**Hand-over after the visit: six-rotor camera drone**

The customer flies watch and search flights for fire and coast services, out of vans, with two people per crew. They repair their own aircraft, so they want to swap a broken part and carry on. Expect 40 aircraft a year.

What they need:

- Payload of 5 kg, their camera head included. Take-off mass must stay under the 25 kg class limit.
- One hour in the air with the cameras, with a tenth of the charge left.
- Cameras: their zoom block (50 wide, 80 long, 60 high, 255 g) and thermal camera (50 wide, 46 long, 44 high, 95 g). The picture must hold steady and level up to 40 degrees of bank. It must look from straight down to 20 degrees above the horizon, and turn through 250 degrees. Other payloads must go on in its place without tools.
- Three of their satellite receivers, each with a stem for a 40 mm bore, in clear view of the sky.
- Flying span up to 2.6 m. Packed, the body must fit 700 by 700 by 400 mm, and no loose piece may be longer than 750 mm.
- Setting up with pocket tools. It must be impossible to put a rotor that turns the wrong way in a given place.
- Rain and dust to IP54.
- Landings on rough ground at twice its weight. On flat ground the cameras stay 40 mm clear, however they point.
- The drives must stop by radio or by a switch on the aircraft, whatever the autopilot is doing.

Price is in the middle of the professional range: cost counts, but a lost aircraft costs them more.

We would build it as usual: our own machining, sheet-metal work, printing and assembly, with regular suppliers for castings, plastic and rubber mouldings, composites, extrusions, springs, electronics, motors and batteries.

## Design

**Slow rotors on long arms**

The hour in the air sets the rotors. Hover power falls as the discs grow, so I go to 762 mm propellers on a 1,600 mm motor circle. Neighbouring motors then stand 800 apart, with about 40 mm between discs, and the span is about 2 × (800 + 381) = 2,362 mm. I estimate 43 A at 44.4 V in hover with the cameras. Propellers of 610 mm would need about a quarter more, 54 A. From the 54 Ah that I can carry, that is 54 minutes with a tenth kept back, which fails. Larger discs would still fit the span, but they need longer arms, and the arms are already the difficult part.

The energy comes from four 6S 27 Ah packs, two in series and two in parallel: 4 × 22.2 × 27 = 2,398 Wh and 9 kg. At 43 A that is 75 minutes to empty. Packs of 30 Ah would weigh 1 kg more, and break the class limit with 5 kg of payload.

Each rotor is driven directly by a flat 100 rpm/V outrunner, rated at 1.6 N m. The controller stops at 28 A, which gives 28 × 0.0955 = 2.7 N m and 74 N of thrust. With the cameras I expect 20.7 kg, or 34 N per rotor, which takes about 1.2 N m. The motors hang under the arms, so the wake leaves without striking the arm. The controllers sit above them under spun aluminium caps, in the air that the rotors draw in.

The rotors work at 35 to 52 Hz. I would like arms that are stiffer than that, but I estimate that even on a rigid root this length and girth only reaches about 52 Hz. So I go the other way. The spar is a 45 by 43 carbon tube, and the socket that holds the arm narrows to a shank of 30 by 27, 72.5 mm long. That should bring the arms' modes down to 18 to 31 Hz, which the rotors pass at spin-up. The shank pays for it in stress: 74 N × 618 mm = 46 N m at the clamp, on a section of 900 mm³, is 51 MPa. At the 4 mm shoulder radius I estimate 121 MPa. Aluminium 6061-T6 yields at 276 MPa. Fatigue isn't shown: a rotor slowed to 31 Hz in a descent still gives 34 × (31 / 35)² = 27 N and excites the arm, so that stress has to be worked out.

**Packing it, and putting it back right**

Folding arms lose. Folded down, their pods would hang about 550 mm below the arm plane, against 400 for the whole packed body. Arms that plug in pack flat, and a broken one is changed in the field. Each has a 45 mm spigot, 70 mm deep in its socket, with one M5 lock screw, and the power contacts mate as it goes home. A 4 mm cross pin in slots clocks it and takes the twist from a leg. A small key pin sits on one side for one hand of rotor and on the other side for the other, so an arm of the wrong hand doesn't go in.

The arms pull on a frame, not on the shell: two 7075 plates, 2 and 1.5 mm thick and 76 apart, with six milled root blocks between them. Each arm's moment becomes about 600 N in each plate. A moulded carbon shell could carry this itself and weigh less. At 40 a year I don't want its moulds and hand work, so the shells are vacuum-formed ABS of 1 to 1.2 mm that only keep the weather out. That choice adds about 2.3 kg, and I come back to it below. Fairings, pods, masts and carriers are sintered PA12, which needs no tools for shapes that differ from arm to arm. Plates are laser-cut, and sockets and spigots are turned.

The packs lie in two layers of two and pass straight through the dome's opening, between four ramped guides. Four rubber straps hold the dome.

Two legs leave the front arms and a third leaves the tail, with a 304 mm skid. That keeps the view ahead open. At lens height the front legs stand about 60 degrees off dead ahead, so they show in the picture when the head pans that far. In a landing at twice 25 kg the tail leg takes about 260 N. Its foot is 95 mm behind the tail post, which sees 25 N m and about 10 MPa.

**A head that hangs still**

The payload slides in on a 124 mm dovetail plate. An M6 thumb screw wedges it, and a spring catch holds it if the screw is forgotten. Four screws would be lighter, but they need a tool.

The camera head hangs on six silicone dampers of 2 N/mm. With about 1.15 kg below them that is 16 Hz, under half of the hover speed. Pan, roll and tilt are direct drives with hollow shafts, two of 0.2 N m and one of 0.1. Each axis passes within a millimetre of the centre of the mass that it turns, so balance takes about 0.004 N m, and the rest is there for wind and quick moves. The thermal camera slides in slots to trim this. A bent box tube carries the roll motor, and its leads run inside.

**Current, and how it stops**

Six drives at 25 A make 150 A at peak, or 75 A per string against 90 A fuses. A latching solid-state main switch feeds a board in the belly with six fused outlets. The stop switch at the tail and the radio receiver for the stop each act on the main switch by a lead of their own, without the flight computer. A standby lead keeps the avionics alive with the drives dead. The board's small headers all have different numbers of ways, so their leads can't be swapped. The six arm outlets are alike, and a swapped pair flips the aircraft at take-off. So a printed holder keeps each side's three plugs in order, and its leads are too short for the other side. The plugs are bonded in with silicone, which a knife cuts when a lead is renewed, and the motor order is checked after any work on them. Arm leads run inside the spars. One camera lead loops outside the head, with slack for the whole travel.

**Building and servicing**

The frame is built first, with its electronics. Then the hull goes on, and the six sockets are pushed in through it and clamped. Deck and belly close it. Arms and camera head are built aside. The hull therefore only comes off after the sockets are out, two screws each, and their plugs must first be cut from the holders to pass the floor. For setting up and packing, two hex keys do everything: 3 mm for the arm locks, 2.5 mm for legs and propellers. The propellers come off for packing, four screws each, which is slow.

**What holds and what doesn't**

- Payload and take-off mass: not shown yet. My budget was 18.6 kg with a carbon shell and packs of 30 Ah. With this frame that would be 20.9 kg, about 21.7 with wires, paint and glue, and 25.5 with 5 kg in place of the 1.2 kg head. The packs of 27 Ah save 1 kg, which makes 20.7 kg with the cameras and 20.7 - 1.2 + 5 = 24.5 kg at full payload. That is 2% under the limit on estimated weights, so the first aircraft must be weighed before release.
- Thrust at 5 kg: 444 N against 240 N, 1.85 times the weight, which is thin. The front rotors then hover at about their rated torque, so wind and climb use the peak rating. The motors need a higher continuous rating, set by a heat run at 5 kg; with the other changes, that must cost less than the 0.5 kg left below 25 kg.
- One hour: 68 minutes with a tenth left, by estimate; to be tested.
- Pointing: the travel is met in level flight, with 300 degrees of pan, 90 down, 30 up and 45 of roll each way. At 40 degrees of bank the picture stays level looking ahead, but missed looking out on the low side: the horizon there needs 40 up. The tilt must reach 40 + 20 = 60 up, and 40 + 90 = 130 down for the high side, with a longer camera loop and a check of what the hull hides. Toward a front or side rotor, a view 20 up meets the disc (412 - 136) / tan 20° = 758 mm out, and the legs also cross the picture; the customer must still be asked about both. Steadiness is to be tested, but the head's links must first be made stiffer, as I put the head's own first mode at about 51 Hz, at the top of the rotors' band. The first aircraft gets a tap test, and its flight computer a notch at the arms' modes.
- Cameras and receivers: met. They fit as given, and the receivers stand on three masts, from which the dome rises no more than about 10 degrees into the sky.
- Tool-free payload change: met, by thumb screw, knobbed catch and push-pull plug.
- Swapping broken parts: met for arms and legs, one screw each; missed for the hull until clips replace the silicone in the plug holders.
- Span: met, about 2.37 m with the rotors' slight lean.
- Packed size: met. The body is about 630 by 630 by 332 mm, and the longest loose piece is a propeller, 660 across its tips.
- Camera clearance: met. The farthest corner swings 83 mm about axes that lie 136 above the ground, which leaves 53.
- Pocket tools: met with two hex keys, but their screws rely on thread locker, which must cure at each set-up. They need a reusable lock.
- Rotor hands: met. With one screw pattern for all, either hand of propeller would bolt onto any motor, and any motor onto any arm. So each hand has its own screw circles: 23 or 27 mm from propeller to motor, and 36 or 30 mm from motor to arm. The clockwise motors' plugs also have two phases crossed, so that all controllers are set alike and a spare can't turn a rotor the wrong way.
- Independent stop: met in the circuit, and to be proved on the first aircraft, but missed in reach: the switch sits inside the ring of turning discs. The discs reach 693 + 381 = 1,074 mm aft and the hull 312, so it must come out behind them on a plug-in rod of more than 762 mm, in two parts to pack within 750, whose stiffness has to be worked out. On one shared lead to the main switch, a single break would disable both stops, so each has its own. A break can't drop the aircraft, but it disables that stop unseen, so both are tried before each flight.
- Landing at twice the weight: not shown. All 490 N on one front foot bends its arm's shank with 490 × 0.228 = 112 N m, against 46 in flight, which has to be worked out before the test.
- IP54: to be tested. The belly's foam cord is squeezed from 4 to about 2 mm, but it has to slide into the hull along a thin rim, so that is where I expect water first.
- Price: not costed, which is due before release.

The model that follows still lacks six of these changes: the motors' higher rating, the tilt's longer travel, the head's stiffer links, the reusable screw locks, the holders' clips and the rod for the stop switch. They all hold up its release.

design.py (build123d, millimetres) builds the pieces and their assembly, and ends with product, the parts list, where each made piece names the folder of its shop programs. Its other words: bodies: what moves as one, the first standing still; joins: how the copies of a body hold; joints: a tree, each at 0 in the pose drawn; holds_by: the pair that keeps a setting, or hand, or load; stops: copies that meet at the end of a range; cables: drawn only; order: each copy with the way it comes from, and how far; show: about six seconds of the product at work; yearly: how many are made in a year; spec: the ratings, loads, sizes and flows of such a product; drives: what moves each axis; tools: tool points with their payload; balances: it walks, flies, swims or balances. Part 1 of 5:

FILE: design.py
"""Hexacopter camera drone: closed shell, six plug-in arms with hanging rotors, three legs, three-axis camera gimbal."""
import math
from functools import cache

from build123d import *


# ---------------------------------------------------------------- layout (heights of body and arms count from the arm plane)
ARM_Z = 460
MOTOR_R = 800
ARMS = range(6)  # 0 right, then anticlockwise from above
ROTOR_NAMES = ["right rotor", "rear right rotor", "rear left rotor", "left rotor", "front left rotor", "front right rotor"]
BLADE_ANGLES = [46, 47, 114, 136, 208, 340]
ROTOR_LEAN = 4  # the discs rise on their outer side
BOND = 0.3  # glue gap on a diameter

# ---------------------------------------------------------------- shells: rows of height, half width, half length
SKIN, BELLY_SKIN = 1.2, 1
HULL = [(-36, 203, 313), (-18, 202, 312), (0, 200.5, 310.5), (14, 197.5, 307.5), (26, 192.5, 302.5), (35, 187, 297)]
HULL_TOP, HULL_EDGE, HULL_MOUTH, HULL_PORT = HULL[-1][0], 3.5, (172.5, 281), 51
BELLY = [(-30, 200, 310), (-40, 198.5, 308.4), (-52, 191, 300), (-65, 177, 286), (-77, 158, 268), (-87, 136, 248), (-93.5, 110, 226)]
BELLY_Z = BELLY[-1][0]
BELLY_SEAL, BELLY_CORD = (-34, 200.7, 310.7), 4  # foam cord, bonded to the belly, in a lap 2 wide
STUB_GAP, STUB_RECESS, STUB_SEAL_R, STUB_CORD = 1, 2.2, 26.9, 3  # each stub cover stands off the hull, on a foam cord in a recess
PANEL_SEAL_T, PANEL_SEAL_FITTED = 1, 0.8
SEAL_RING_T, SEAL_LIP_T, SEAL_RING = 1, 1.3, (5.7, 7.4, 10)  # bonded seal M5: bores of lip and ring, outside
DECK_SEAL, DECK_SEAL_T = ((184, 294), (173, 283)), 6  # foam; the deck's rim sinks 2 into it
DECK = [(39, 178.5, 288.5), (43, 175.5, 285.5), (48, 169, 279), (55, 156, 266), (63, 137, 247), (68, 121, 231)]
DECK_TOP = DECK[-1][0]
COAMING = [(DECK_TOP, 114, 223.5), (DECK_TOP + 9, 110, 217)]
DOME_SEAL, DOME_SEAL_T = ((119, 229), (114.5, 224)), 3  # foam; the dome's rim sinks 1 into it
DOME = [(70, 117.5, 227.5), (84, 112, 216), (99, 101, 194), (114, 85, 162), (127, 63, 119), (136, 38, 71), (140.3, 16, 30), (141.2, 4, 7.5)]
LUG_AT, SIDE_LUG_AT, LUG_D, HULL_LUG_AT, HULL_LUG_D = (143, 128), (160, 43), 12, (167, 100), 10  # a deck lug stands on either side of each strap
SWITCH_X, LAMP_X, TAIL_PANEL_Z = -14, 14, -8  # stop switch and lamp look aft, between the rear rotors
LATCH_ON_DECK, LATCH_ON_DOME = (135, 90), (91, 82)
POST_FOOT, POST_NECK, POST_HEAD, POST_H, POST_STRAP_Z, POST_GROOVE = 10, 6, 10, 10, 5.5, 4
PAD_D, PAD_T, PAD_CROWN, PAD_BOND = 30, 2, (300, 100), 0.1  # backs each post; its crown's radii across and down the slope
STRAP_T, STRAP_W, STRAP_EYE, STRAP_BITE = 3, 7, 13, 0.8  # drawn as hooked: 57 between the eyes, from 40 free, for 30 N

# ---------------------------------------------------------------- frame
PLATE_T, FLOOR_T = 1.5, 2
FLOOR_TOP, RING_UNDER = -49, 27
FLOOR_UNDER, RING_TOP = FLOOR_TOP - FLOOR_T, RING_UNDER + PLATE_T
BLOCK_R, BLOCK_T, BLOCK_W, BLOCK_BOLTS, BLOCK_STEP = 160, 22, 51, 42, 1.5
BLOCK_WALL, BLOCK_FOOT, BLOCK_HEAD, HEAD_BOLTS, BLOCK_CORNER = 2.5, 6, 28, 20, 3.2
PINCH_R, PINCH_X, PINCH_JAWS, PINCH_SLIT, PINCH_WAY = 168, 21, (-9, 11), 1.5, 8  # the clamp's screw is reached through the ring plate
BLOCK_MID, SOCKET_SCREW_R, FRAME_HOLE = BLOCK_R + BLOCK_T / 2, 166, 4.2
DROP_R, GROMMET_HOLE, GROMMET_BORE = 145, 22, 18  # where each arm's lead goes down through the floor; its XT60 plug passes
RISER_Y, FEED_Y, FEED_HOLE, FEED_BORE = 146, -170, 28, 24  # the feeders' XT90 plugs pass
SPACER_Y, SLEEVE_D, SLEEVE_FLANGE, SLEEVE_T, SPACER_SEAL_T, SPACER_SEAL_FITTED = 100, 8, 14, 1.5, 2.5, 2
SLEEVE_L = BELLY_SKIN + SPACER_SEAL_FITTED + SLEEVE_T  # the screws clamp these sleeves; the belly feels only its rubber washers
BELLY_GAP, SPACER_STUD = FLOOR_UNDER - BELLY_Z - SLEEVE_L, 8

# ---------------------------------------------------------------- arms (radii from the aircraft's centre)
SEAM_R, WAIST_R, NECK_R = 313, 460, 570
POD_JOINT_R = 725  # shell, spar and pod are bonded, filled and painted as one: the arm is longer than the printer's chamber
ARM_W, ARM_H, ARM_CORNER, NECK_D, ROOT_BLEND = 53, 55, 21, 47, 4
BLEND_RIM, BLEND_W = 2.2, 3  # the blend ends in a rim that can be sintered
ARM_WALL = 1
LOCK_R, SHELL_SCREWS = 287, (325, 373)
SOCKET_R, SOCKET_D, SOCKET_FIT, SOCKET_STEP_R, SOCKET_FLOOR, RECEPTACLE_PCD = BLOCK_R + BLOCK_STEP, 48, 45, 238, 4, 38
# The rotors work at 35 to 52 Hz, and no arm of this length and girth is stiff enough to stay above that. The socket's shank therefore tunes it well below:
# on the whole frame the arms' modes lie at 18 to 29 Hz upward and 23 to 31 Hz sideways, and are passed at spin-up.
SHANK_D, SHANK_BORE, SHANK_PLAY, SHANK_FILLET = 30, 27, 0.04, 4
SPIGOT_IN, SPIGOT_PLAY, SPIGOT_END_R = 70, 0.08, 377  # 45 H8/e8
SPIGOT_MOUTH, SPIGOT_RIB, RIB_BORE, COLLAR_D, COLLAR_T = 42.4, (282, 292), 35, 49.6, 3
SPIGOT_R = SEAM_R - SPIGOT_IN
O_RING_R, O_RING_ROOT, O_RING_W, O_RING_CORD = 299, 42.6, 2, 1.5
PIN_D, DRIVE_PIN_R, DRIVE_PIN_L, DRIVE_SLOT, DRIVE_SLOT_L = 4, 309, 50, 4.1, 7  # clocks the arm and takes the legs' twist
RELIEF_D, RELIEF_W, RELIEF_RAMP = 45.8, 1, 1.5  # in the socket's bore: the O-ring passes the slots' ends untouched
SPAR_D, SPAR_BORE, SPAR_R, SPAR_END_R = 45, 43, SEAM_R + COLLAR_T, 746
SPAR_HOLE, MOUNT_PIN_R, TENON_D, TENON_BORE = 4.05, 732, SPAR_BORE - 0.2, 40.4
KEYS, KEY_D, KEY_WAY = [(17.5, -20.8), (-17.5, -20.8)], 2, 2.7  # one for each hand of rotor; the stub's other way is stopped
MAST_R, MAST_D, MAST_TOP, MAST_BORE, MAST_SCREW = 252, 44, 87, 40, 12
TAIL_MAST_Y, TAIL_MAST_D, TAIL_MAST_TOP, TAIL_MAST_FOOT, TAIL_MAST_HOLE, MAST_SEAL_T = 260, 60, 112, 46, 16, 3
ANTENNA_D, ANTENNA_H, MAST_SINK, TAIL_MAST_SINK, SEAL_SQUEEZE = 62, 15, 0.4, 7, 1
STEM_D, STEM_L, STEM_SEAL_Z, STEM_ROOT = 39.7, 24, -20, 37.6

# ---------------------------------------------------------------- pods: rows of height, radius, slope
CAP_Z, CAP_R, CAP_SLOPE, CAP_H, CAP_SCREW_R, CAP_T = 18.5, 56.5, 7.5, 5.5, 46, 0.8
POD = [(-39, 51.5, -ROTOR_LEAN), (-27.5, 57, -2), (-16, 60, 0.5), (-4.5, 61.3, 3), (7, 60.3, 5.5), (CAP_Z, CAP_R, CAP_SLOPE)]
POD_WALL = 1
GASKET_T, GASKET_FITTED = 1.5, 1  # foam between hard stops, under the pods' caps and the gimbal's base
CAP_SEAL, CAP_STOP_D = (98.4, 104.4), 6
MOTOR_SEAT_Z, MOTOR_PCD, MOUNT_FLOOR, MOUNT_WALLS, MOUNT_CHANNEL, MOUNT_CORNER = -11, (36, 30), 3, 12, 35, 4.5  # a screw circle for each hand of rotor
MOUNT_IN, MOUNT_SHOULDER, MOUNT_TIP, MOUNT_HOLLOW, MOUNT_WAY, MOUNT_VENT = 32, 49, 18, 40.6, 22, 16  # shoulder and tip count from the motor's axis
MOTOR_D, MOTOR_H = 87, 31
FLUX_RING_D, FLUX_RING_Z, FLUX_RING_H = 85, -8.5, 11
ESC_SIZE, ESC_X, ESC_LUG, ESC_LUG_Z = (38, 56, 12), 5, (10, 75, 2), -4.5
HEAT_PAD, HEAT_PAD_FITTED = (30, 44, 1.5), 1.2  # leads the controller's heat into the cap
PROP_R, PROP_HUB_D, PROP_HUB_T, PROP_PCD, PROP_PILOT, CLAMP_D, CLAMP_T = 381, 42, 11, (23, 27), 10, 34, 3  # here too
# blade rows: radius, leading edge ahead of the axis, chord, pitch angle, thickness
BLADE = [(14, 12, 26, 2, 8), (42, 12, 27, 12, 7.5), (70, 16, 44, 21, 6.5), (98, 20, 61, 22, 6), (126, 21, 64, 19, 5.5), (154, 21, 62, 16, 5),
         (182, 20, 58, 13, 4.6), (210, 19, 54, 11.5, 4.2), (238, 17.5, 49, 10, 3.8), (266, 16, 44, 9, 3.4), (294, 14.5, 39, 8, 3), (322, 13, 33, 7.5, 2.6),
         (350, 11, 27, 7, 2.2), (372, 9, 22, 6.5, 1.8), (378, 6.5, 17, 6.5, 1.5), (PROP_R, 2, 8, 6.5, 1)]

# ---------------------------------------------------------------- legs
LEG_R, LEG_SPLAY, LEG_D, LEG_WALL, LEG_BOSS, LEG_BOSS_D = 365, 11.5, 28, 1, 56, 34
PLUG_D, PLUG_IN, PLUG_COLLAR, PLUG_BOND, PLUG_SCREW, PLUG_SEAT = 20, 25, 3, 35, 12, 20.3
FOOT_D, FOOT_L, FERRULE_D, FERRULE_L = 32, 56, 31, 14
LEG_REACH = (ARM_Z - FOOT_D / 2) / math.cos(math.radians(LEG_SPLAY))
LEG_L = round(LEG_REACH - LEG_BOSS - PLUG_COLLAR)
POST_Y, POST_D, POST_END, POST_BOLTS = 190, 40, -124, (22, 20)
SKID_Y, SKID_D, SKID_L, SKID_CAP_D, SKID_CAP_L = 285, 20, 304, 24, 24
CUSHION_H, CUSHION_W, CUSHION_HOLE = 12, 16, 7  # under each cap
TAIL_FOOT = Vector(0, POST_Y + 4, ARM_Z + POST_END)
SKID_AT = Vector(0, SKID_Y, SKID_CAP_D / 2 + CUSHION_H)
TAIL_RAKE = math.degrees(math.atan2(SKID_Y - TAIL_FOOT.Y, TAIL_FOOT.Z - SKID_AT.Z))
TEE_STOP = 14
TAIL_LEG_L = (SKID_AT - TAIL_FOOT).length - PLUG_COLLAR - TEE_STOP

# ---------------------------------------------------------------- supply and avionics
PACK, PACK_LOOP = (91, 206, 66), (25, 20, 40)  # two layers of two, which pass the hatch straight; a webbing loop on each end
MAT_T, BELT_Y, BELT_W, BELT_T = 5, 60, 25, 1.5
BAY_X, BAY_Y, BAY_Z, BAY_H = PACK[0], PACK[1] / 2, FLOOR_TOP + MAT_T, 2 * PACK[2]
GUIDE_AT, GUIDE_LEG, GUIDE_WALL, GUIDE_BOSS = (BAY_X + 0.5, BAY_Y + 0.5), 18, 2.4, 4.2  # room for packs that differ by 1
GUIDE_H, GUIDE_RAMP, GUIDE_RAMP_H = RING_TOP + 1 - FLOOR_TOP, 12, 20
INLET_X, INLET_Y, INLET_SCREWS = [-30, -10, 10, 30], -172, 32
MAIN_SWITCH, MAIN_SWITCH_Y, MAIN_SWITCH_SCREWS = (64, 34, 18), -133, (22, 11)
BOARD, BOARD_T, BOARD_CORNER, BOARD_SCREWS, BOARD_GAP = (160, 120), 2, 5, (40, 38), 10
BOARD_Z = FLOOR_UNDER - BOARD_GAP
OUTLET_X, OUTLET_PITCH, FEEDER_X, FEEDER_Y = 70, 24, 16, -44
HEADER_X, HEADER_Y, RADIO_HEADER_X, RECEIVER_HEADER_X = 42, 51, 50, 36
TRAY_DAMPER, COMPUTER, COMPUTER_Y, COMPUTER_SCREWS = (10, 12), (68, 44, 24), 193, (27, 15)
TRAY_DAMPERS = [(sx * 42, COMPUTER_Y + sy * 22) for sx in (1, -1) for sy in (1, -1)]
RADIO_AT, RADIO, RADIO_JACK, RECEIVER_AT, RECEIVER = (54, 202), (38, 58, 16), (-12, 6), (-34, 116), (30, 18, 10)
WHIPS, WHIP_D, WHIP_L, WHIP_STUD, WHIP_HOLE = [(48, 140), (-48, 140), (0, 116)], 8, 140, 8, 12  # control, video and kill link
VENT_AT, PAYLOAD_PORT_AT, FUSE_AT, FUSE_HOLDER = (36, 100), (-36, -78), (52, -160), (12, 15, 10, 24)

# ---------------------------------------------------------------- payload mount and gimbal (heights from the floor)
RAIL_Y, RAIL_L, RAIL_X, RAIL_W, RAIL_H = -172, 84, 56, 16, 13  # a 45 degree dovetail from RAIL_Y aft
RAIL_SHELF, SHELF_CHAMFER, RAIL_FLARE, RAIL_FLARE_L = 8, 2, 3, 10
TIE_T, TIE_BAR, TIE_FRONT, TIE_WINDOW = 3, 10, -140, 108  # takes the thumb screw's spread from rail to rail
CATCH_Y, CATCH_DOWN, CATCH_THREAD, CATCH_PIN, CATCH_STROKE = -130, 4.2, 6, 3, 4  # a spring plunger in the left rail
CATCH_NOTCH, CATCH_RAMP = (4.5, 3.6), (4, 12)  # in the plate's left edge, and on its tail
SLIDE_T, SLIDE_W, SLIDE_LAND, SLIDE_PLAY, SLIDE_DOWN = 3, 124, 0.5, 0.6, 6.5
SLIDE_BACK, SLIDE_TAIL, TAIL_W, EAR_X, EAR_L, NOTCH_APEX = 60, 88, 13, 82, 11, 0.9
THUMB_Y, THUMB_D, THUMB_L, THUMB_THREAD, THUMB_NECK, THUMB_GAP = -121, 16, 58, 6, 12, 1.5
PAN_Y, HEAD_Z, TILT_POSE = -175, 136, 25
HEAD_AHEAD, TILT_AXIS = 27, (-3, 12)
BASE_D, BASE_T, DAMPER_R, DAMPER_D, DAMPER_H, CUP_SCREW_R = 114, 3, 44, 14, 20, 50
RAIL_Z = ARM_Z + BELLY_Z - TIE_T
SLIDE_Z = RAIL_Z - SLIDE_DOWN
BASE_Z = SLIDE_Z - DAMPER_H - BASE_T
KEEPER_R, KEEPER_L, KEEPER_HOLE, KEEPER_WASHER = 46, 25, 9, 12  # posts on the base, whose washers catch the gimbal on the top plate after 2 of travel
CUP_H, CUP_SIDE, CUP_WALL, CUP_FLOOR = 64, 54, 1.6, 4
CUP_SEAL, CUP_LIP = (106, 111.6), 1
DRIVE_D, DRIVE_L, TILT_DRIVE_D, TILT_DRIVE_L, DRIVE_PCD, DRIVE_BORE = 44, 28, 36, 30, 20, 8
DRIVE_THREAD = 6.6
PAN_Z = BASE_Z - CUP_H - DRIVE_L
LINK_T, LINK_BEND = 5, 7
PAN_TUBE, PAN_WALL, PAN_CORNER, PAN_BEND, PAN_OVERHANG, PAN_FEED, PAN_ACCESS = (25, 20), 2, 1, 60, 18, 10, 6.5  # a box tube, wide and deep
YOKE_H, YOKE_LEFT, YOKE_RIGHT, YOKE_BACK, YOKE_CORNER, YOKE_ENDS = 24, -50, 56, 81, 17, (30, 34)
PAN_ARM_BACK = YOKE_BACK + LINK_T + DRIVE_L - HEAD_AHEAD
CAMERA_X, CAMERA_BOX, CAMERA_WALL, LENS_D = -9, (67, 88, 65), 2, 44
ZOOM, COVER_SEAL_T, COVER_GAP, COVER_STOP_D = (50, 80, 60), 1.5, 1, 5.6
CAMERA_BACK = CAMERA_BOX[1] / 2 + 6  # leaves a bay for the plugs behind the zoom block
THERMAL, THERMAL_AT, THERMAL_TRIM = (50, 46, 44), (0, -13), 8
CONTROLLER = (50, 40)  # board size and hole pitch

BUTTON = {2.5: (4.7, 1.4, 1.5), 3: (5.7, 1.65, 2), 4: (7.6, 2.2, 2.5), 5: (9.5, 2.75, 3)}  # ISO 7380 head, height, key
CAP_HEAD = {3: (5.5, 3, 2.5), 4: (7, 4, 3)}  # ISO 4762
PITCH = {2.5: 0.45, 3: 0.5, 4: 0.7, 5: 0.8, 6: 1}
CLEAR = {2.5: 2.9, 3: 3.4, 4: 4.5, 5: 5.5, 6: 6.6}
UP = (Align.CENTER, Align.CENTER, Align.MIN)
DOWN = (Align.CENTER, Align.CENTER, Align.MAX)
FLIP = Rot(180, 0, 0)


# ================================================================ helpers
def polar(r, degrees):
    return r * math.cos(math.radians(degrees)), r * math.sin(math.radians(degrees))


def circle_of(r, count, first=0):
    return [polar(r, first + 360 * k / count) for k in range(count)]


def corners(x, y):
    return [(sx * x, sy * y) for sx in (1, -1) for sy in (1, -1)]


def across(x):
    """The plane square to an arm at x: its X is the arm's side, its Y is up."""
    return Plane.YZ.offset(x)


def half_section(points):
    with BuildSketch(Plane.XZ) as section:
        Polygon(*points, align=None)
    return section.sketch


def tapped(d, depth, drilled):
    """A blind tapped hole down from z = 0, with the rest of its core hole and the drill's point."""
    core = (d - PITCH[d]) / 2
    with BuildPart() as hole:
        revolve(half_section([(0, 0), (d / 2, 0), (d / 2, -depth), (core, -depth), (core, -drilled), (0, -drilled - core * math.tan(math.radians(20)))]), Axis.Z)
    return hole.part


def shell_rows(rows, wall=0.0, past=0.0):
    """Even rows on a fair curve through the given ones, from the rim on; with wall, those of the inside, which run past the rim."""
    curve = Edge.make_spline([(a, b, z) for z, a, b in rows])
    way, fair = math.copysign(1, rows[-1][0] - rows[0][0]), []
    for k in range(15):
        p, t = curve @ (k / 14), curve % (k / 14)
        side, end = math.hypot(t.X, t.Z), math.hypot(t.Y, t.Z)
        sink = -wall * t.X / side
        fair.append((p.Z - way * sink, p.X - wall * abs(t.Z) / side, p.Y - (wall + sink * t.Y / end) * end / abs(t.Z)))
    if past:
        step = [u - v for u, v in zip(fair[0], fair[1])]
        fair.insert(0, tuple(u + s * past / abs(step[0]) for u, s in zip(fair[0], step)))
    return fair


def oval_body(rows):
    return Solid.make_loft([Wire([Edge.make_ellipse(a, b, Plane.XY.offset(z))]) for z, a, b in rows])


def slab(z0, z1):
    return Solid.make_box(900, 900, abs(z1 - z0), Plane((-450, -450, min(z0, z1))))


def on_skin(body, x, y):
    """The plane that touches the top of a shell over x, y."""
    point, normal = max(body.find_intersection_points(Axis((x, y, 0), (0, 0, 1))), key=lambda hit: hit[0].Z)
    return Plane(point, z_dir=normal)


# ================================================================ body shells
@cache
def hull_outside():
    body = oval_body(shell_rows(HULL))
    return body.fillet(HULL_EDGE, [body.edges().sort_by(Axis.Z)[-1]])


@cache
def hull_inside(past=4):
    body = (oval_body(shell_rows(HULL, SKIN, past)) - slab(HULL_TOP - SKIN, 99)).solid()
    return body.fillet(HULL_EDGE - SKIN, body.edges().group_by(Axis.Z)[-1])


@cache
def tail_seats():
    """The planes that touch the hull's tail at the stop switch and at the lamp."""
    hits = [max(hull_outside().find_intersection_points(Axis((x, 0, TAIL_PANEL_Z), (0, 1, 0))), key=lambda hit: hit[0].Y) for x in (SWITCH_X, LAMP_X)]
    return [Plane(point, x_dir=normal.cross(Vector(0, 0, 1)), z_dir=normal) for point, normal in hits]


TAIL_HOLES = (12.2, 8.2)


def make_hull():
    with BuildPart() as hull:
        add(hull_outside())
        add(hull_inside(), mode=Mode.SUBTRACT)
        with BuildSketch(Plane.XY.offset(HULL_TOP + 1)):
            Ellipse(*HULL_MOUTH)
        extrude(amount=-4, mode=Mode.SUBTRACT)
        with BuildSketch(*[Plane(origin=(*polar(150, 60 * k), 0), z_dir=(*polar(1, 60 * k), 0)) for k in ARMS]):
            Circle(HULL_PORT / 2)
        extrude(amount=170, mode=Mode.SUBTRACT)
        for seat, d in zip(tail_seats(), TAIL_HOLES):
            with Locations(seat):
                Cylinder(d / 2, 8, mode=Mode.SUBTRACT)
    return hull.part


def make_hull_lug():
    """Bonded under the hull's rim; it seats the hull on the ring plate."""
    with BuildPart() as lug:
        Cylinder(HULL_LUG_D / 2, HULL_TOP - SKIN - RING_TOP - BOND / 2, align=UP)
        Hole(2, 10)
    return lug.part


BLOCK_HOLES = [(p.X, p.Y) for k in ARMS for s in (1, -1) for p in [(Rot(0, 0, 60 * k) * Pos(BLOCK_MID, s * BLOCK_BOLTS / 2)).position]]
HEAD_HOLES, PINCH_WAYS = ([(p.X, p.Y) for k in ARMS for at in places for p in [(Rot(0, 0, 60 * k) * Pos(*at)).position]]
                          for places in ([(BLOCK_MID, s * HEAD_BOLTS / 2) for s in (1, -1)], [(PINCH_R, PINCH_X)]))
RAIL_SPACERS = [BLOCK_HOLES[11], BLOCK_HOLES[8]]  # these two screw into the front root blocks, right and left
BELLY_SPACERS = [(x, y) for y in (-SPACER_Y, SPACER_Y) for x, _ in RAIL_SPACERS]
SLEEVES = RAIL_SPACERS + BELLY_SPACERS
BELLY_HOLES = [*[(at, SLEEVE_D + 0.5) for at in SLEEVES], *[(at, WHIP_HOLE) for at in WHIPS], (VENT_AT, 12.2), (PAYLOAD_PORT_AT, 12.2), ((0, POST_Y), POST_D + 4)]


@cache
def belly_inside(past=3):
    return (oval_body(shell_rows(BELLY, BELLY_SKIN, past)) - slab(BELLY_Z + BELLY_SKIN, -200)).solid()


def make_belly():
    with BuildPart() as belly:
        add(oval_body(shell_rows(BELLY)))
        add(belly_inside(), mode=Mode.SUBTRACT)
        with BuildSketch(Plane.XY.offset(BELLY_Z - 1)):
            for at, d in BELLY_HOLES:
                with Locations(at):
                    Circle(d / 2)
        extrude(amount=6, mode=Mode.SUBTRACT)
    return belly.part


SLEEVE_OUTSIDE = [(SLEEVE_D / 2 - 0.3, 0), (SLEEVE_D / 2, 0.3), (SLEEVE_D / 2, SLEEVE_L - SLEEVE_T), (SLEEVE_FLANGE / 2, SLEEVE_L - SLEEVE_T)]


def make_belly_sleeve():
    """Limits the squeeze on the belly; z = 0 is flush with its outside."""
    with BuildPart() as sleeve:
        revolve(half_section([(CLEAR[4] / 2, 0), *SLEEVE_OUTSIDE, (SLEEVE_FLANGE / 2, SLEEVE_L), (CLEAR[4] / 2, SLEEVE_L)]), Axis.Z)
    return sleeve.part


@cache
def deck_outside():
    return oval_body(shell_rows(DECK))


@cache
def deck_inside(past=2):
    crown = (oval_body(shell_rows(DECK, SKIN, past)) - slab(DECK_TOP - SKIN, 99)).solid()
    (z0, a0, b0), (z1, a1, b1) = COAMING
    wall = SKIN * math.hypot(1, (a0 - a1) / (z1 - z0)), SKIN * math.hypot(1, (b0 - b1) / (z1 - z0))
    throat = oval_body([(z0 + (z1 - z0) * f, a0 + (a1 - a0) * f - wall[0], b0 + (b1 - b0) * f - wall[1]) for f in (-0.3, 1.6)])
    return (crown + throat).solid()


@cache
def dome_outside():
    return oval_body(shell_rows(DOME))


@cache
def dome_inside(past=3):
    return oval_body(shell_rows(DOME, SKIN, past))


@cache
def latch_seats(on_dome):
    body, at = (dome_outside(), LATCH_ON_DOME) if on_dome else (deck_outside(), LATCH_ON_DECK)
    return [on_skin(body, x, y) for x, y in corners(*at)]


def make_deck():
    with BuildPart() as deck:
        add(deck_outside())
        add(oval_body(COAMING))
        add(deck_inside(), mode=Mode.SUBTRACT)
        with Locations(*latch_seats(False)):
            Cylinder(CLEAR[3] / 2, 8, mode=Mode.SUBTRACT)
        with Locations((0, TAIL_MAST_Y, DECK[0][0])):
            Cylinder(TAIL_MAST_HOLE / 2, 30, align=UP, mode=Mode.SUBTRACT)
    return deck.part


def make_dome():
    with BuildPart() as dome:
        add(dome_outside())
        add(dome_inside(), mode=Mode.SUBTRACT)
        with Locations(*latch_seats(True)):
            Cylinder(CLEAR[3] / 2, 8, mode=Mode.SUBTRACT)
    return dome.part


def oval_ring(sizes, thickness):
    with BuildPart() as seal:
        with BuildSketch():
            Ellipse(*sizes[0])
            Ellipse(*sizes[1], mode=Mode.SUBTRACT)
        extrude(amount=thickness)
    return seal.part


def make_deck_seal():
    return oval_ring(DECK_SEAL, DECK_SEAL_T)


def make_dome_seal():
    return oval_ring(DOME_SEAL, DOME_SEAL_T)


DECK_LUGS = corners(*LUG_AT) + corners(*SIDE_LUG_AT)  # on one contour of the deck


@cache
def lug_seats():
    return [on_skin(deck_inside(), x, y) for x, y in DECK_LUGS]


def make_deck_lug():
    """Bonded under the deck; its top slopes down toward +X as the deck does."""
    seat = lug_seats()[0]
    lean = math.degrees(math.acos(seat.z_dir.Z))
    with BuildPart() as lug:
        Cylinder(LUG_D / 2, 40, align=UP)
        split(bisect_by=Plane(Pos(0, 0, seat.origin.Z - RING_TOP - 0.2) * Rot(0, lean, 0)), keep=Keep.BOTTOM)
        Cylinder(2.5, 11, align=UP, mode=Mode.SUBTRACT)
    return lug.part


POST_NECK_Z, POST_TAP = (POST_STRAP_Z - POST_GROOVE / 2, POST_STRAP_Z + POST_GROOVE / 2), (6, 7.5)  # thread and core depth
POST_HEAD_SLOPE = [(POST_HEAD / 2, POST_H - 1.5), (POST_HEAD / 2 - 1.5, POST_H)]


def make_latch_post():
    with BuildPart() as post:
        revolve(half_section([(0, 0), (POST_FOOT / 2, 0), (POST_FOOT / 2, POST_NECK_Z[0]), (POST_NECK / 2, POST_NECK_Z[0]), (POST_NECK / 2, POST_NECK_Z[1]), (POST_HEAD / 2, POST_NECK_Z[1]), *POST_HEAD_SLOPE, (0, POST_H)]), Axis.Z)
        add(FLIP * tapped(3, *POST_TAP), mode=Mode.SUBTRACT)
    return post.part


def make_latch_pad():
    """Bonded inside the skin under a latch post, it spreads the strap's pull. z = 0 is its crown, and X lies level."""
    level, steep = PAD_CROWN
    with BuildPart() as pad:
        Cylinder(PAD_D / 2, PAD_T, align=DOWN)
        with Locations(Plane.XZ * Pos(0, -level)):
            Torus(level - steep, steep, mode=Mode.INTERSECT)
        Hole(CLEAR[3] / 2, PAD_T + 1)
    return pad.part


@cache
def strap_seats():
    seats = []
    for low, high in zip(latch_seats(False), latch_seats(True)):
        a, b = (s.origin + s.z_dir * POST_STRAP_Z for s in (low, high))
        along, normal = (b - a).normalized(), low.z_dir + high.z_dir
        seats.append((Plane((a + b) / 2, x_dir=along, z_dir=normal - along * normal.dot(along)), (b - a).length))
    return seats


def make_latch_strap():
    span = round(strap_seats()[0][1] - 2 * STRAP_BITE, 1)
    with BuildPart() as strap:
        with BuildSketch() as outline:
            Rectangle(span, STRAP_W)
            with GridLocations(span, 0, 2, 1):
                Circle(STRAP_EYE / 2)
            fillet([v for v in outline.vertices() if abs(abs(v.Y) - STRAP_W / 2) < 0.01], 6)
            with GridLocations(span, 0, 2, 1):
                Circle(POST_NECK / 2, mode=Mode.SUBTRACT)
        extrude(amount=STRAP_T)
    return strap.part


def make_tail_mast():
    """Stands on the deck's slope; z = 0 is its top."""
    deck = Pos(0, -TAIL_MAST_Y, -TAIL_MAST_TOP) * deck_outside()
    foot, top, bore, pilot = TAIL_MAST_FOOT / 2, TAIL_MAST_D / 2, MAST_BORE / 2, (TAIL_MAST_HOLE - 0.5) / 2
    with BuildPart() as mast:
        revolve(half_section([(0, 0), (top, 0), (top, -26), (foot, -44), (foot, -72), (0, -72)]), Axis.Z)
        add(Pos(0, 0, 0.15) * deck, mode=Mode.SUBTRACT)
        with Locations((0, 0, -40)):
            Cylinder(pilot, 24, align=DOWN)
        revolve(half_section([(0, 0), (bore + 0.5, 0), (bore, -0.5), (bore, -STEM_L), (top - 3.5, -29.5), (foot - 2, -43.5), (5, -50), (5, -70), (0, -70)]), Axis.Z, mode=Mode.SUBTRACT)
        with BuildPart(mode=Mode.SUBTRACT):
            revolve(half_section([(bore + 1.5, -2), (top - 1.5, -2), (top - 1.5, -25.5), (top - 4.5, -30), (bore + 1.5, -30)]), Axis.Z)
            Box(13, 2 * top, 2 * STEM_L - 6, mode=Mode.SUBTRACT)
        for side in (1, -1):
            with Locations(Plane((0, side * top, MAST_SEAL_T - SEAL_SQUEEZE - MAST_SCREW), z_dir=(0, side, 0))):
                CounterBoreHole(CLEAR[4] / 2, 4.2, TAIL_MAST_SINK, 12)
    return mast.part


def make_mast_seal():
    with BuildPart() as seal:
        with BuildSketch():
            Circle(ANTENNA_D / 2)
            Circle(MAST_BORE / 2, mode=Mode.SUBTRACT)
        extrude(amount=MAST_SEAL_T)
    return seal.part


# ================================================================ frame
POST_SCREWS = [(x, POST_Y + y) for x, y in corners(*POST_BOLTS)]
GUIDE_SCREWS = corners(GUIDE_AT[0] + GUIDE_BOSS, GUIDE_AT[1] + GUIDE_BOSS)
RECEIVER_SCREWS = [(s * 9, -4) for s in (1, -1)]
MODULE_SCREWS = [*[(sx * RADIO_AT[0], RADIO_AT[1] + sy * 20) for sx in (1, -1) for sy in (1, -1)], *[(x, MAIN_SWITCH_Y + y) for x, y in corners(*MAIN_SWITCH_SCREWS)],
                 *[(RECEIVER_AT[0] + x, RECEIVER_AT[1] + y) for x, y in RECEIVER_SCREWS]]
FLOOR_GROMMETS = [*circle_of(DROP_R, 6), (0, RISER_Y)]
INLET_HOLES = [(x, INLET_Y + s * INLET_SCREWS / 2) for x in INLET_X for s in (1, -1)]


def plate_outline(right_half, radius):
    with BuildSketch() as outline:
        Polygon(*right_half, *[(-x, y) for x, y in reversed(right_half)], align=None)
        fillet(outline.vertices(), radius)
    return outline.sketch


def make_floor_plate():
    with BuildSketch() as gusset:
        Polygon((104, 32), (150, 32), (150, 52), (104, 131), align=None)
        fillet(gusset.vertices(), 5)
        mirror(about=Plane.XZ)
        mirror(about=Plane.YZ)
    with BuildPart() as floor:
        with BuildSketch():
            add(plate_outline([(22, -191), (66, -175), (119, -145), (184, -32), (184, 32), (119, 145), (66, 175), (66, 229)], 4))
            add(gusset.sketch, mode=Mode.SUBTRACT)
            for places, size in (([(0, 0)], (164, 64)), ([(0, 68), (0, -68)], (164, 48)), ([(114, 0), (-114, 0)], (24, 36)), ([(0, MAIN_SWITCH_Y)], (32, 24)), (corners(*RADIO_AT)[::2], (14, 26))):
                with Locations(*places):
                    RectangleRounded(*size, 6, mode=Mode.SUBTRACT)
            with Locations(*corners(BAY_X + BELT_T / 2, BELT_Y)):
                RectangleRounded(4, BELT_W + 0.4, 1, mode=Mode.SUBTRACT)
            for places, d in ((BLOCK_HOLES, FRAME_HOLE), (BELLY_SPACERS + POST_SCREWS, CLEAR[4]), (GUIDE_SCREWS + MODULE_SCREWS + corners(*BOARD_SCREWS), CLEAR[3]),
                              (WHIPS, WHIP_D + 0.2), (FLOOR_GROMMETS, GROMMET_HOLE), ([(0, FEED_Y)], FEED_HOLE), ([(0, POST_Y)], POST_D + 0.6)):
                with Locations(*places):
                    Circle(d / 2, mode=Mode.SUBTRACT)
        extrude(amount=FLOOR_T)
    return floor.part


def make_ring_plate():
    """Its opening holds the battery guides by their corners, and passes the packs' loops and leads."""
    x, y = (side + GUIDE_WALL + 0.3 for side in GUIDE_AT)
    opening = [(62, BAY_Y + PACK_LOOP[1] + 4), (70, y), (x, y), (x, y - GUIDE_LEG - 8), (132, 24)]
    rim = [(184, 32), (163, 69), (175, 103), (148, 136), (119, 145), (66, 175)]
    with BuildPart() as ring:
        with BuildSketch():
            add(plate_outline([(42, -196), *[(u, -v) for u, v in rim[::-1]], *rim, (48, 222)], 4))
            add(plate_outline([*[(u, -v) for u, v in opening], *opening[::-1]], 3), mode=Mode.SUBTRACT)
            with Locations(*[(u, INLET_Y) for u in INLET_X]):
                RectangleRounded(11.6, 22.6, 1, mode=Mode.SUBTRACT)
            for places, d in ((HEAD_HOLES, FRAME_HOLE), (PINCH_WAYS, PINCH_WAY), (DECK_LUGS + POST_SCREWS, CLEAR[4]), (GUIDE_SCREWS, 2 * GUIDE_BOSS + 0.6), ([FUSE_AT], FUSE_HOLDER[0] + 0.2),
                              (circle_of(SOCKET_SCREW_R, 6) + corners(*HULL_LUG_AT) + INLET_HOLES + TRAY_DAMPERS, CLEAR[3]), ([(0, RISER_Y)], GROMMET_HOLE)):
                with Locations(*places):
                    Circle(d / 2, mode=Mode.SUBTRACT)
        extrude(amount=PLATE_T)
    return ring.part


BLOCK_TAP, BLOCK_DRILL, BLOCK_HUB, BLOCK_LEAD_IN = 8, 9.5, SHANK_D / 2 + BLOCK_WALL, 0.5


def root_block_outline():
    """A collar with a head for the ring plate, two legs for the floor and, on one side, the clamp's jaws."""
    with BuildSketch() as outline:
        with Locations((BLOCK_HUB - BLOCK_WALL, FLOOR_TOP)):
            Rectangle(BLOCK_WALL, -FLOOR_TOP, align=(Align.MIN, Align.MIN))
            Rectangle(BLOCK_W / 2 - BLOCK_HUB + BLOCK_WALL, BLOCK_FOOT, align=(Align.MIN, Align.MIN))
        mirror(about=Plane.YZ)
        Circle(BLOCK_HUB)
        Rectangle(BLOCK_HEAD, RING_UNDER, align=(Align.CENTER, Align.MIN))
        with Locations((0, PINCH_JAWS[0])):
            Rectangle(BLOCK_W / 2, PINCH_JAWS[1] - PINCH_JAWS[0], align=(Align.MIN, Align.MIN))
        fillet([v for v in outline.vertices() if abs(v.X) < BLOCK_HUB + 1 and FLOOR_TOP + 1 < v.Y < RING_UNDER - 1 and abs(v.Y) > 1], BLOCK_CORNER)
    return outline.sketch


def make_root_block():
    """Lies flat: its bore along Z, Y toward the ring plate. It clamps the socket's shank, whose end stops on the step at the bottom of the bore."""
    with BuildPart() as block:
        extrude(root_block_outline(), amount=BLOCK_T, dir=(0, 0, 1))
        with Locations((0, 0, BLOCK_T)):
            CounterBoreHole(SHANK_BORE / 2, SHANK_D / 2, BLOCK_T - BLOCK_STEP)
        chamfer(block.edges().filter_by(GeomType.CIRCLE).filter_by(lambda e: abs(e.radius - SHANK_D / 2) < 0.01).sort_by(Axis.Z)[-1], BLOCK_LEAD_IN)
        Box(BLOCK_W, PINCH_SLIT, BLOCK_T, align=(Align.MIN, Align.CENTER, Align.MIN), mode=Mode.SUBTRACT)
        with Locations(Plane((PINCH_X, PINCH_JAWS[1], PINCH_R - BLOCK_R), z_dir=(0, 1, 0))):
            CounterBoreHole(2, CLEAR[4] / 2, PINCH_JAWS[1], PINCH_JAWS[1] - PINCH_JAWS[0] + BLOCK_CORNER)
        with Locations(*[Plane((s * HEAD_BOLTS / 2, RING_UNDER, BLOCK_T / 2), z_dir=(0, 1, 0)) for s in (1, -1)]):
            add(tapped(4, BLOCK_TAP, BLOCK_DRILL), mode=Mode.SUBTRACT)
        with Locations(*[Plane((s * BLOCK_BOLTS / 2, FLOOR_TOP, BLOCK_T / 2), z_dir=(0, -1, 0)) for s in (1, -1)]):
            Hole(2, BLOCK_FOOT + BLOCK_CORNER)
        with Locations(Plane((0, RING_UNDER, SOCKET_SCREW_R - BLOCK_R), z_dir=(0, 1, 0))):
            Hole(1.5, RING_UNDER)
    return block.part


def make_tail_post():
    """Spans both plates and reaches through the belly; its end takes the tail leg."""
    end = Plane(Pos(0, TAIL_FOOT.Y - POST_Y, POST_END) * Rot(TAIL_RAKE, 0, 0))
    with BuildPart() as post:
        with Locations((0, 0, RING_UNDER)):
            Cylinder(POST_D / 2, RING_UNDER - POST_END + 15, align=DOWN)
        split(bisect_by=end, keep=Keep.TOP)
        for z, way in ((RING_UNDER, -1), (FLOOR_TOP, 1)):
            with BuildSketch(Plane.XY.offset(z)):
                RectangleRounded(2 * POST_BOLTS[0] + 10, 2 * POST_BOLTS[1] + 10, 5)
            extrude(amount=3 * way)
            with BuildSketch(Plane.XY.offset(z)):
                with Locations(*corners(*POST_BOLTS)):
                    Circle(4.8)
            extrude(amount=10 * way)
            with BuildSketch(Plane.XY.offset(z)):
                with Locations(*corners(*POST_BOLTS)):
                    Circle(2.5)
            extrude(amount=10 * way, mode=Mode.SUBTRACT)
        with Locations((0, 0, RING_UNDER)):
            Cylinder(POST_D / 2 - 2.5, RING_UNDER - POST_END - 34, align=DOWN, mode=Mode.SUBTRACT)
        add(end.location * leg_seat(POST_D / 2 - 2), mode=Mode.SUBTRACT)
    return post.part


def funnel(reach, grow):
    """A square from -reach to grow on both axes that rises through the ring plate and then widens by the ramp."""
    sections = []
    for z, side in ((0, grow), (GUIDE_H, grow), (GUIDE_H + GUIDE_RAMP_H, grow + GUIDE_RAMP)):
        with BuildSketch(Plane((-reach, -reach, z))) as section:
            Rectangle(reach + side, reach + side, align=(Align.MIN, Align.MIN))
        sections.append(section.sketch)
    with BuildPart() as body:
        loft(sections, ruled=True)
    return body.part


def make_battery_stop():
    """Guides a corner of the packs down to the mat; the origin is its inside corner."""
    with BuildPart() as stop:
        add(funnel(GUIDE_LEG, GUIDE_WALL))
        with Locations((GUIDE_BOSS, GUIDE_BOSS)):
            Cylinder(GUIDE_BOSS, 14, align=UP)
            Cylinder(2, 8, align=UP, mode=Mode.SUBTRACT)
        add(funnel(GUIDE_LEG + 1, 0), mode=Mode.SUBTRACT)
    return stop.part


def make_battery_mat():
    with BuildPart() as mat:
        with BuildSketch():
            RectangleRounded(2 * BAY_X - 2, 2 * BAY_Y - 1, 3)
            with Locations(*corners(*BOARD_SCREWS), *BELLY_SPACERS):
                Circle(5, mode=Mode.SUBTRACT)
        extrude(amount=MAT_T)
    return mat.part


COMPUTER_HOLES = [(x, COMPUTER_Y + y) for x, y in corners(*COMPUTER_SCREWS)]


def make_avionics_tray():
    with BuildPart() as tray:
        with BuildSketch():
            with Locations((0, COMPUTER_Y)):
                RectangleRounded(94, 54, 5)
                RectangleRounded(42, 36, 6, mode=Mode.SUBTRACT)
            with Locations(*TRAY_DAMPERS, *COMPUTER_HOLES):
                Circle(CLEAR[3] / 2, mode=Mode.SUBTRACT)
        extrude(amount=PLATE_T)
    return tray.part


# The board lies parts down, so its X is the aircraft's -X. Each plug's place has its mouth toward +Y.
OUTLETS = [Pos(-s * OUTLET_X, row * OUTLET_PITCH, BOARD_T) * Rot(0, 0, 90 * s) for s, row in ((1, 0), (1, 1), (-1, 1), (-1, 0), (-1, -1), (1, -1))]
FEEDERS = [Pos(s * FEEDER_X, FEEDER_Y, BOARD_T) * Rot(0, 0, 180) for s in (1, -1)]
XT60 = dict(pitch=7.2, pin=2.7, wide=15.6, high=8.2, long=16.4, signal=3.65)  # Amass XT60IPW
XT90 = dict(pitch=10.9, pin=3.8, wide=20.9, high=10.2, long=24.6)  # Amass XT90PW
LOOM = Pos(0, HEADER_Y, BOARD_T)
PAYLOAD_HEADER, SENSOR_HEADER = (Pos(x, -HEADER_Y, BOARD_T) * Rot(0, 0, 180) for x in (HEADER_X, -HEADER_X))
RADIO_HEADER, STANDBY_HEADER, RECEIVER_HEADER = (Pos(x, HEADER_Y, BOARD_T) for x in (RADIO_HEADER_X, -RADIO_HEADER_X, RECEIVER_HEADER_X))
WAYS_16, WAYS_8, WAYS_6, WAYS_4, WAYS_2 = (dict(wide=wide, high=7.4, long=8.9, pegs=pegs) for wide, pegs in
                                           ((27.6, (8.35, -8.35)), (15.6, (2.35, -2.35)), (12.6, (0,)), (9.6, (0,)), (6.6, (0,))))  # Molex Micro-Fit 43045, two rows
WAYS_3 = dict(wide=12.6, high=4.4, long=8.9, pegs=(0,))  # Molex Micro-Fit 43650, one row
# No two headers have the same number of ways, so that their leads can't be swapped
HEADERS = [(LOOM, WAYS_16), (PAYLOAD_HEADER, WAYS_8), (STANDBY_HEADER, WAYS_6), (RADIO_HEADER, WAYS_4), (SENSOR_HEADER, WAYS_3), (RECEIVER_HEADER, WAYS_2)]
PEG_D, PEG_Y = 3, 4.32
FUSE_PITCH, FUSE_BACK, FUSE_SLOT = 9.3, 11, (6, 2)  # an ATO blade fuse behind each outlet
MR60 = dict(wide=20, high=8, body=9, tongue=7)  # Amass MR60
SIGNAL, SIGNAL_16 = (dict(wide=wide, high=high, body=8, tongue=5) for wide, high in ((8.5, 4.5), (14, 6)))  # latching plugs of 1.25 pitch
MICRO, ZOOM_PLUG = dict(wide=5, high=5, body=8, tongue=4), dict(wide=10, high=6, body=8, tongue=5)  # one passes a hollow shaft, the other has its lead at its side
COLLAR_SEAL, COLLAR_SEAL_FITTED, COLLAR_SEAL_L = 0.7, 0.55, 2.5  # round the tongue of a sealed plug


def make_power_board():
    with BuildPart() as board:
        with BuildSketch():
            RectangleRounded(*BOARD, BOARD_CORNER)
            with Locations(*corners(*BOARD_SCREWS)):
                Circle(1.6, mode=Mode.SUBTRACT)
            for seats, size in ((OUTLETS, XT60), (FEEDERS, XT90)):
                with Locations(*[(p.X, p.Y) for seat in seats for s in (1, -1) for p in [(seat * Pos(s * size["pitch"] / 2, 0)).position]]):
                    Circle(size["pin"] / 2, mode=Mode.SUBTRACT)
            with Locations(*[Pos(0, 0, -BOARD_T) * seat * Pos(0, XT60["signal"]) for seat in OUTLETS]):
                SlotOverall(2, 1, mode=Mode.SUBTRACT)
            with Locations(*[Pos(0, 0, -BOARD_T) * seat * Pos(s * FUSE_PITCH / 2, -FUSE_BACK) for seat in OUTLETS for s in (1, -1)]):
                SlotOverall(*FUSE_SLOT, mode=Mode.SUBTRACT)
            with Locations(*[Pos(0, 0, -BOARD_T) * seat * Pos(x, PEG_Y) for seat, size in HEADERS for x in size["pegs"]]):
                Circle(PEG_D / 2, mode=Mode.SUBTRACT)
        extrude(amount=BOARD_T)
    return board.part


HOLDER_L, HOLDER_WALL = 8, 1.6


def make_plug_holder():
    """Keeps the three outlet plugs of one side in order; they are bonded in. The origin is that of the middle plug."""
    wide, high = XT60["wide"] + BOND, XT60["high"] + BOND
    with BuildPart() as holder:
        with BuildSketch(Plane.XZ.offset(-2)):
            RectangleRounded(2 * OUTLET_PITCH + wide + 2 * HOLDER_WALL, high + 2 * HOLDER_WALL, 2)
            with GridLocations(OUTLET_PITCH, 0, 3, 1):
                RectangleRounded(wide, high, 1.5, mode=Mode.SUBTRACT)
        extrude(amount=-HOLDER_L)
    return holder.part


# ================================================================ arms
SOCKET_L = SEAM_R - SOCKET_R
SOCKET_STEP, SHANK_R = SOCKET_STEP_R - SOCKET_R, (SHANK_D - SHANK_PLAY) / 2
SHANK_L, RECEPTACLE_SCREWS = SOCKET_STEP - SOCKET_FLOOR, circle_of(RECEPTACLE_PCD / 2, 2, 90)  # the screws lie at the sides, where thrust doesn't bend the floor
SOCKET_HOLES = [(SOCKET_SCREW_R - SOCKET_R, SHANK_R, 3.1), (LOCK_R - SOCKET_R, SOCKET_D / 2, 5.3)]  # from the top: distance, radius, size
SOCKET_TAIL = [(SHANK_R - 0.4, 0), (SHANK_R, 0.4), (SHANK_R, SHANK_L), (SOCKET_D / 2 - 1, SHANK_L), (SOCKET_D / 2, SHANK_L + 1)]
SOCKET_MOUTH = [(SOCKET_FIT / 2 + 0.5, SOCKET_L), (SOCKET_FIT / 2, SOCKET_L - 1.5), (SOCKET_FIT / 2, SOCKET_STEP), (SHANK_BORE / 2, SOCKET_STEP)]
SOCKET_RELIEF = [(d / 2, SOCKET_L - DRIVE_SLOT_L + z) for d, z in
                 ((SOCKET_FIT, RELIEF_W / 2 + RELIEF_RAMP), (RELIEF_D, RELIEF_W / 2), (RELIEF_D, -RELIEF_W / 2), (SOCKET_FIT, -RELIEF_W / 2 - RELIEF_RAMP))]

def make_arm_socket():
    """Along Z from its inner end; X is up. Its shank is clamped in the root block, where a screw clocks it."""
    with BuildPart() as socket:
        with BuildSketch(Plane.XZ) as section:
            Polygon((SHANK_BORE / 2, 0), *SOCKET_TAIL, (SOCKET_D / 2, SOCKET_L), *SOCKET_MOUTH, align=None)
            fillet(section.vertices().sort_by_distance((SHANK_R, SHANK_L, 0))[0], SHANK_FILLET)
            Polygon(*SOCKET_RELIEF, align=None, mode=Mode.SUBTRACT)
        revolve(axis=Axis.Z)
        for z, r, d in SOCKET_HOLES:
            with Locations(Plane((r, 0, z), z_dir=(1, 0, 0))):
                Hole(d / 2, 6)
        with Locations(*[(*at, SOCKET_STEP) for at in RECEPTACLE_SCREWS]):
            Hole(1.5, SOCKET_FLOOR + 1)
        with Locations((0, 0, SOCKET_L)):
            Box(DRIVE_SLOT, SOCKET_D + 2, DRIVE_SLOT_L, align=DOWN, mode=Mode.SUBTRACT)
    return socket.part


SPIGOT_L, SPIGOT_D, SPAR_SEAT = SPIGOT_END_R - SPIGOT_R, SOCKET_FIT - SPIGOT_PLAY, SPAR_D + BOND
SPIGOT_RECESSES = [(a - SPIGOT_R, b - SPIGOT_R) for a, b in ((SPIGOT_RIB[1], SHELL_SCREWS[0] - 4), (SHELL_SCREWS[0] + 4, SHELL_SCREWS[1] - 4))]  # the ribs between them carry the threads
SPIGOT_RIB_Z, COLLAR_END = SPIGOT_RIB[0] - SPIGOT_R, SPIGOT_IN + COLLAR_T
SPIGOT_TAPS = [(LOCK_R - SPIGOT_R, SPIGOT_D / 2, 5), *[(r - SPIGOT_R, TENON_D / 2, 4) for r in SHELL_SCREWS]]  # distance, radius, thread
O_RING_Z = (O_RING_R - SPIGOT_R - O_RING_W / 2, O_RING_R - SPIGOT_R + O_RING_W / 2)
SPIGOT_TIP = [(SPIGOT_D / 2 - 0.6, 0), (SPIGOT_D / 2, 1.5), (SPIGOT_D / 2, SPIGOT_IN), (COLLAR_D / 2, SPIGOT_IN)]
SPIGOT_TENON = [(TENON_D / 2 - 0.5, SPIGOT_L), (TENON_D / 2, SPIGOT_L - 1), (TENON_D / 2, COLLAR_END), (COLLAR_D / 2, COLLAR_END), (COLLAR_D / 2, SPIGOT_IN)]
SPIGOT_PLUG_BORE = [(SPIGOT_MOUTH / 2 + 0.2, 0), (SPIGOT_MOUTH / 2, 0.5), (SPIGOT_MOUTH / 2, SPIGOT_RIB_Z), (RIB_BORE / 2, SPIGOT_RIB_Z)]


def make_arm_spigot():
    """Along Z from its tip; X is up. Its tenon is bonded into the spar, and the shell screws go through both. Two set screws beside the lock screw hold the arm plug."""
    with BuildPart() as spigot:
        revolve(half_section([*SPIGOT_TIP, *SPIGOT_TENON[-2::-1], (RIB_BORE / 2, SPIGOT_L), *SPIGOT_PLUG_BORE[::-1]]), Axis.Z)
        for inner, outer, (z0, z1) in ((O_RING_ROOT / 2, COLLAR_D, O_RING_Z), *[(0, TENON_BORE / 2, span) for span in SPIGOT_RECESSES]):
            revolve(half_section([(inner, z0), (outer, z0), (outer, z1), (inner, z1)]), Axis.Z, mode=Mode.SUBTRACT)
        for z, r, d in SPIGOT_TAPS:
            with Locations(Plane((r, 0, z), z_dir=(1, 0, 0))):
                Hole(d / 2, 10)
        with Locations(Plane.XZ * Pos(0, DRIVE_PIN_R - SPIGOT_R)):
            Hole((PIN_D + 0.05) / 2, COLLAR_D)
        with Locations(Plane.XZ * Pos(0, LOCK_R - SPIGOT_R)):
            Hole(2, COLLAR_D)
    return spigot.part


CONTACT_FACE_R, CONTACT_GAP, CONTACT_L, CONTACT_WAY = SPIGOT_RIB[0] - 5, 1, 16, (6, 12)
PLUG_FLOAT, PLUG_SEAL_T, PLUG_SEAL_FITTED, CARRIER_WALL = 0.6, 3, 2, 2
RECEPTACLE_T, PLUG_EARS, PLUG_EAR_D, SET_SCREW_TOP = 2.5, 32, 9, 22
NOSE_D, NOSE_FLAT, NOSE_PLAY, NOSE_L, SHROUD_L = 22, 8, 0.4, CONTACT_FACE_R - CONTACT_GAP - SOCKET_STEP_R, 20


def nose_section(grow=0.0):
    with BuildSketch() as section:
        Circle(NOSE_D / 2 + grow)
        with Locations((-NOSE_FLAT - grow, 0)):
            Rectangle(10, 2 * NOSE_D, align=(Align.MAX, Align.CENTER), mode=Mode.SUBTRACT)
    return section.sketch


def contact_seat(depth):
    """The pocket that an XT60I connector is bonded into, down from z = 0, and the way for its wires."""
    with BuildPart() as seat:
        with BuildSketch():
            RectangleRounded(XT60["high"] + BOND, XT60["wide"] + BOND, 1)
        extrude(amount=-depth)
        with BuildSketch():
            RectangleRounded(*CONTACT_WAY, 2)
        extrude(amount=-NOSE_L - 1)
    return seat.part


def make_arm_receptacle():
    """Carries the live contact; two screws, reached through the mouth, hold it on the socket's floor. Its nose has a flat that turns the plug."""
    with BuildPart() as receptacle:
        Cylinder((SOCKET_FIT - BOND) / 2, RECEPTACLE_T, align=UP)
        chamfer(receptacle.edges().sort_by(Axis.Z)[0], 0.5)
        extrude(nose_section(), amount=NOSE_L)
        chamfer(receptacle.edges().group_by(Axis.Z)[-1], 1)
        extrude(nose_section(-CARRIER_WALL), amount=NOSE_L - BOARD_PLUG_L - 4, mode=Mode.SUBTRACT)
        add(Pos(0, 0, NOSE_L) * contact_seat(BOARD_PLUG_L), mode=Mode.SUBTRACT)
        with Locations(*RECEPTACLE_SCREWS):
            Hole(CLEAR[3] / 2, RECEPTACLE_T + 1)
    return receptacle.part


def make_arm_plug():
    """Floats on the tips of two set screws, against a foam ring; its shroud finds the receptacle's nose before the contacts meet."""
    high, wide, eye = XT60["high"] + 2 * CARRIER_WALL, XT60["wide"] + 2 * CARRIER_WALL, LOCK_R - CONTACT_FACE_R - PLUG_FLOAT
    with BuildPart() as plug:
        Cylinder(SPIGOT_MOUTH / 2 - PLUG_FLOAT, SPIGOT_RIB[0] - CONTACT_FACE_R - PLUG_SEAL_FITTED, align=UP)
        Box(high, wide, CONTACT_L + CARRIER_WALL, align=UP)
        with Locations(Plane.XZ * Pos(0, eye)):
            Cylinder(PLUG_EAR_D / 2, PLUG_EARS)
        with Locations(*[Plane((0, s * PLUG_EARS / 2, eye), z_dir=(0, s, 0)) for s in (1, -1)]):
            Hole(2 + PLUG_FLOAT, (PLUG_EARS - wide) / 2 - 0.5)
        Cylinder(NOSE_D / 2 + CARRIER_WALL, SHROUD_L, align=DOWN)
        extrude(nose_section(NOSE_PLAY), amount=-SHROUD_L, mode=Mode.SUBTRACT)
        chamfer(plug.faces().sort_by(Axis.Z)[0].inner_wires()[0].edges(), 0.6)
        add(FLIP * contact_seat(CONTACT_L), mode=Mode.SUBTRACT)
    return plug.part


def make_plug_seal():
    with BuildPart() as seal:
        with BuildSketch():
            Circle(SPIGOT_MOUTH / 2 - PLUG_FLOAT)
            Circle(RIB_BORE / 2, mode=Mode.SUBTRACT)
        extrude(amount=PLUG_SEAL_T)
    return seal.part


def arm_section(x, blend=0.0, wall=0.0):
    """The arm's outline at x: the root's rounded square (blend 0) grows round toward the neck (blend 1)."""
    w, h, r = (a + (b - a) * blend for a, b in ((ARM_W, NECK_D), (ARM_H, NECK_D), (ARM_CORNER, NECK_D / 2 - 0.2)))
    with BuildSketch(across(x)) as section:
        RectangleRounded(w - 2 * wall, h - 2 * wall, r - wall)
    return section.sketch


def arm_skin(x0, x1, wall=0.0):
    """Between x0 and x1, counted from the seam."""
    waist, taper = WAIST_R - SEAM_R, NECK_R - WAIST_R
    ease = lambda x: (1 - math.cos(math.pi * (x - waist) / taper)) / 2
    with BuildPart() as skin:
        extrude(arm_section(x0, 0, wall), amount=waist - x0)
        loft([arm_section(x, ease(x), wall) for x in [waist + (x1 - waist) * k / 7 for k in range(8)]])
    return skin.part


def leg_seat(spot):
    """What a leg plug needs, up from z = 0: its bore with a lead-in, and the cross screw's way along X."""
    bore = PLUG_SEAT / 2
    with BuildPart() as seat:
        revolve(half_section([(0, -1), (bore + 1.6, -1), (bore, 0.6), (bore, PLUG_IN + 1), (0, PLUG_IN + 1)]), Axis.Z)
        with Locations(Plane((0, 0, PLUG_SCREW), z_dir=(1, 0, 0))):
            Cylinder(CLEAR[4] / 2, 30, align=UP)
            with Locations((0, 0, spot)):
                Cylinder(4.2, 10, align=UP)
    return seat.part


def leg_top(side):
    """Where a front leg's axis meets its arm's: Z runs up the leg, X aft."""
    up = (-side * math.sin(math.radians(LEG_SPLAY)), 0, math.cos(math.radians(LEG_SPLAY)))
    return Plane((*polar(LEG_R, -90 + 30 * side), ARM_Z), x_dir=(0, 1, 0), z_dir=up).location


def arm_at(k, r=0):
    return Pos(0, 0, ARM_Z) * Rot(0, 0, 60 * k) * Pos(r, 0, 0)
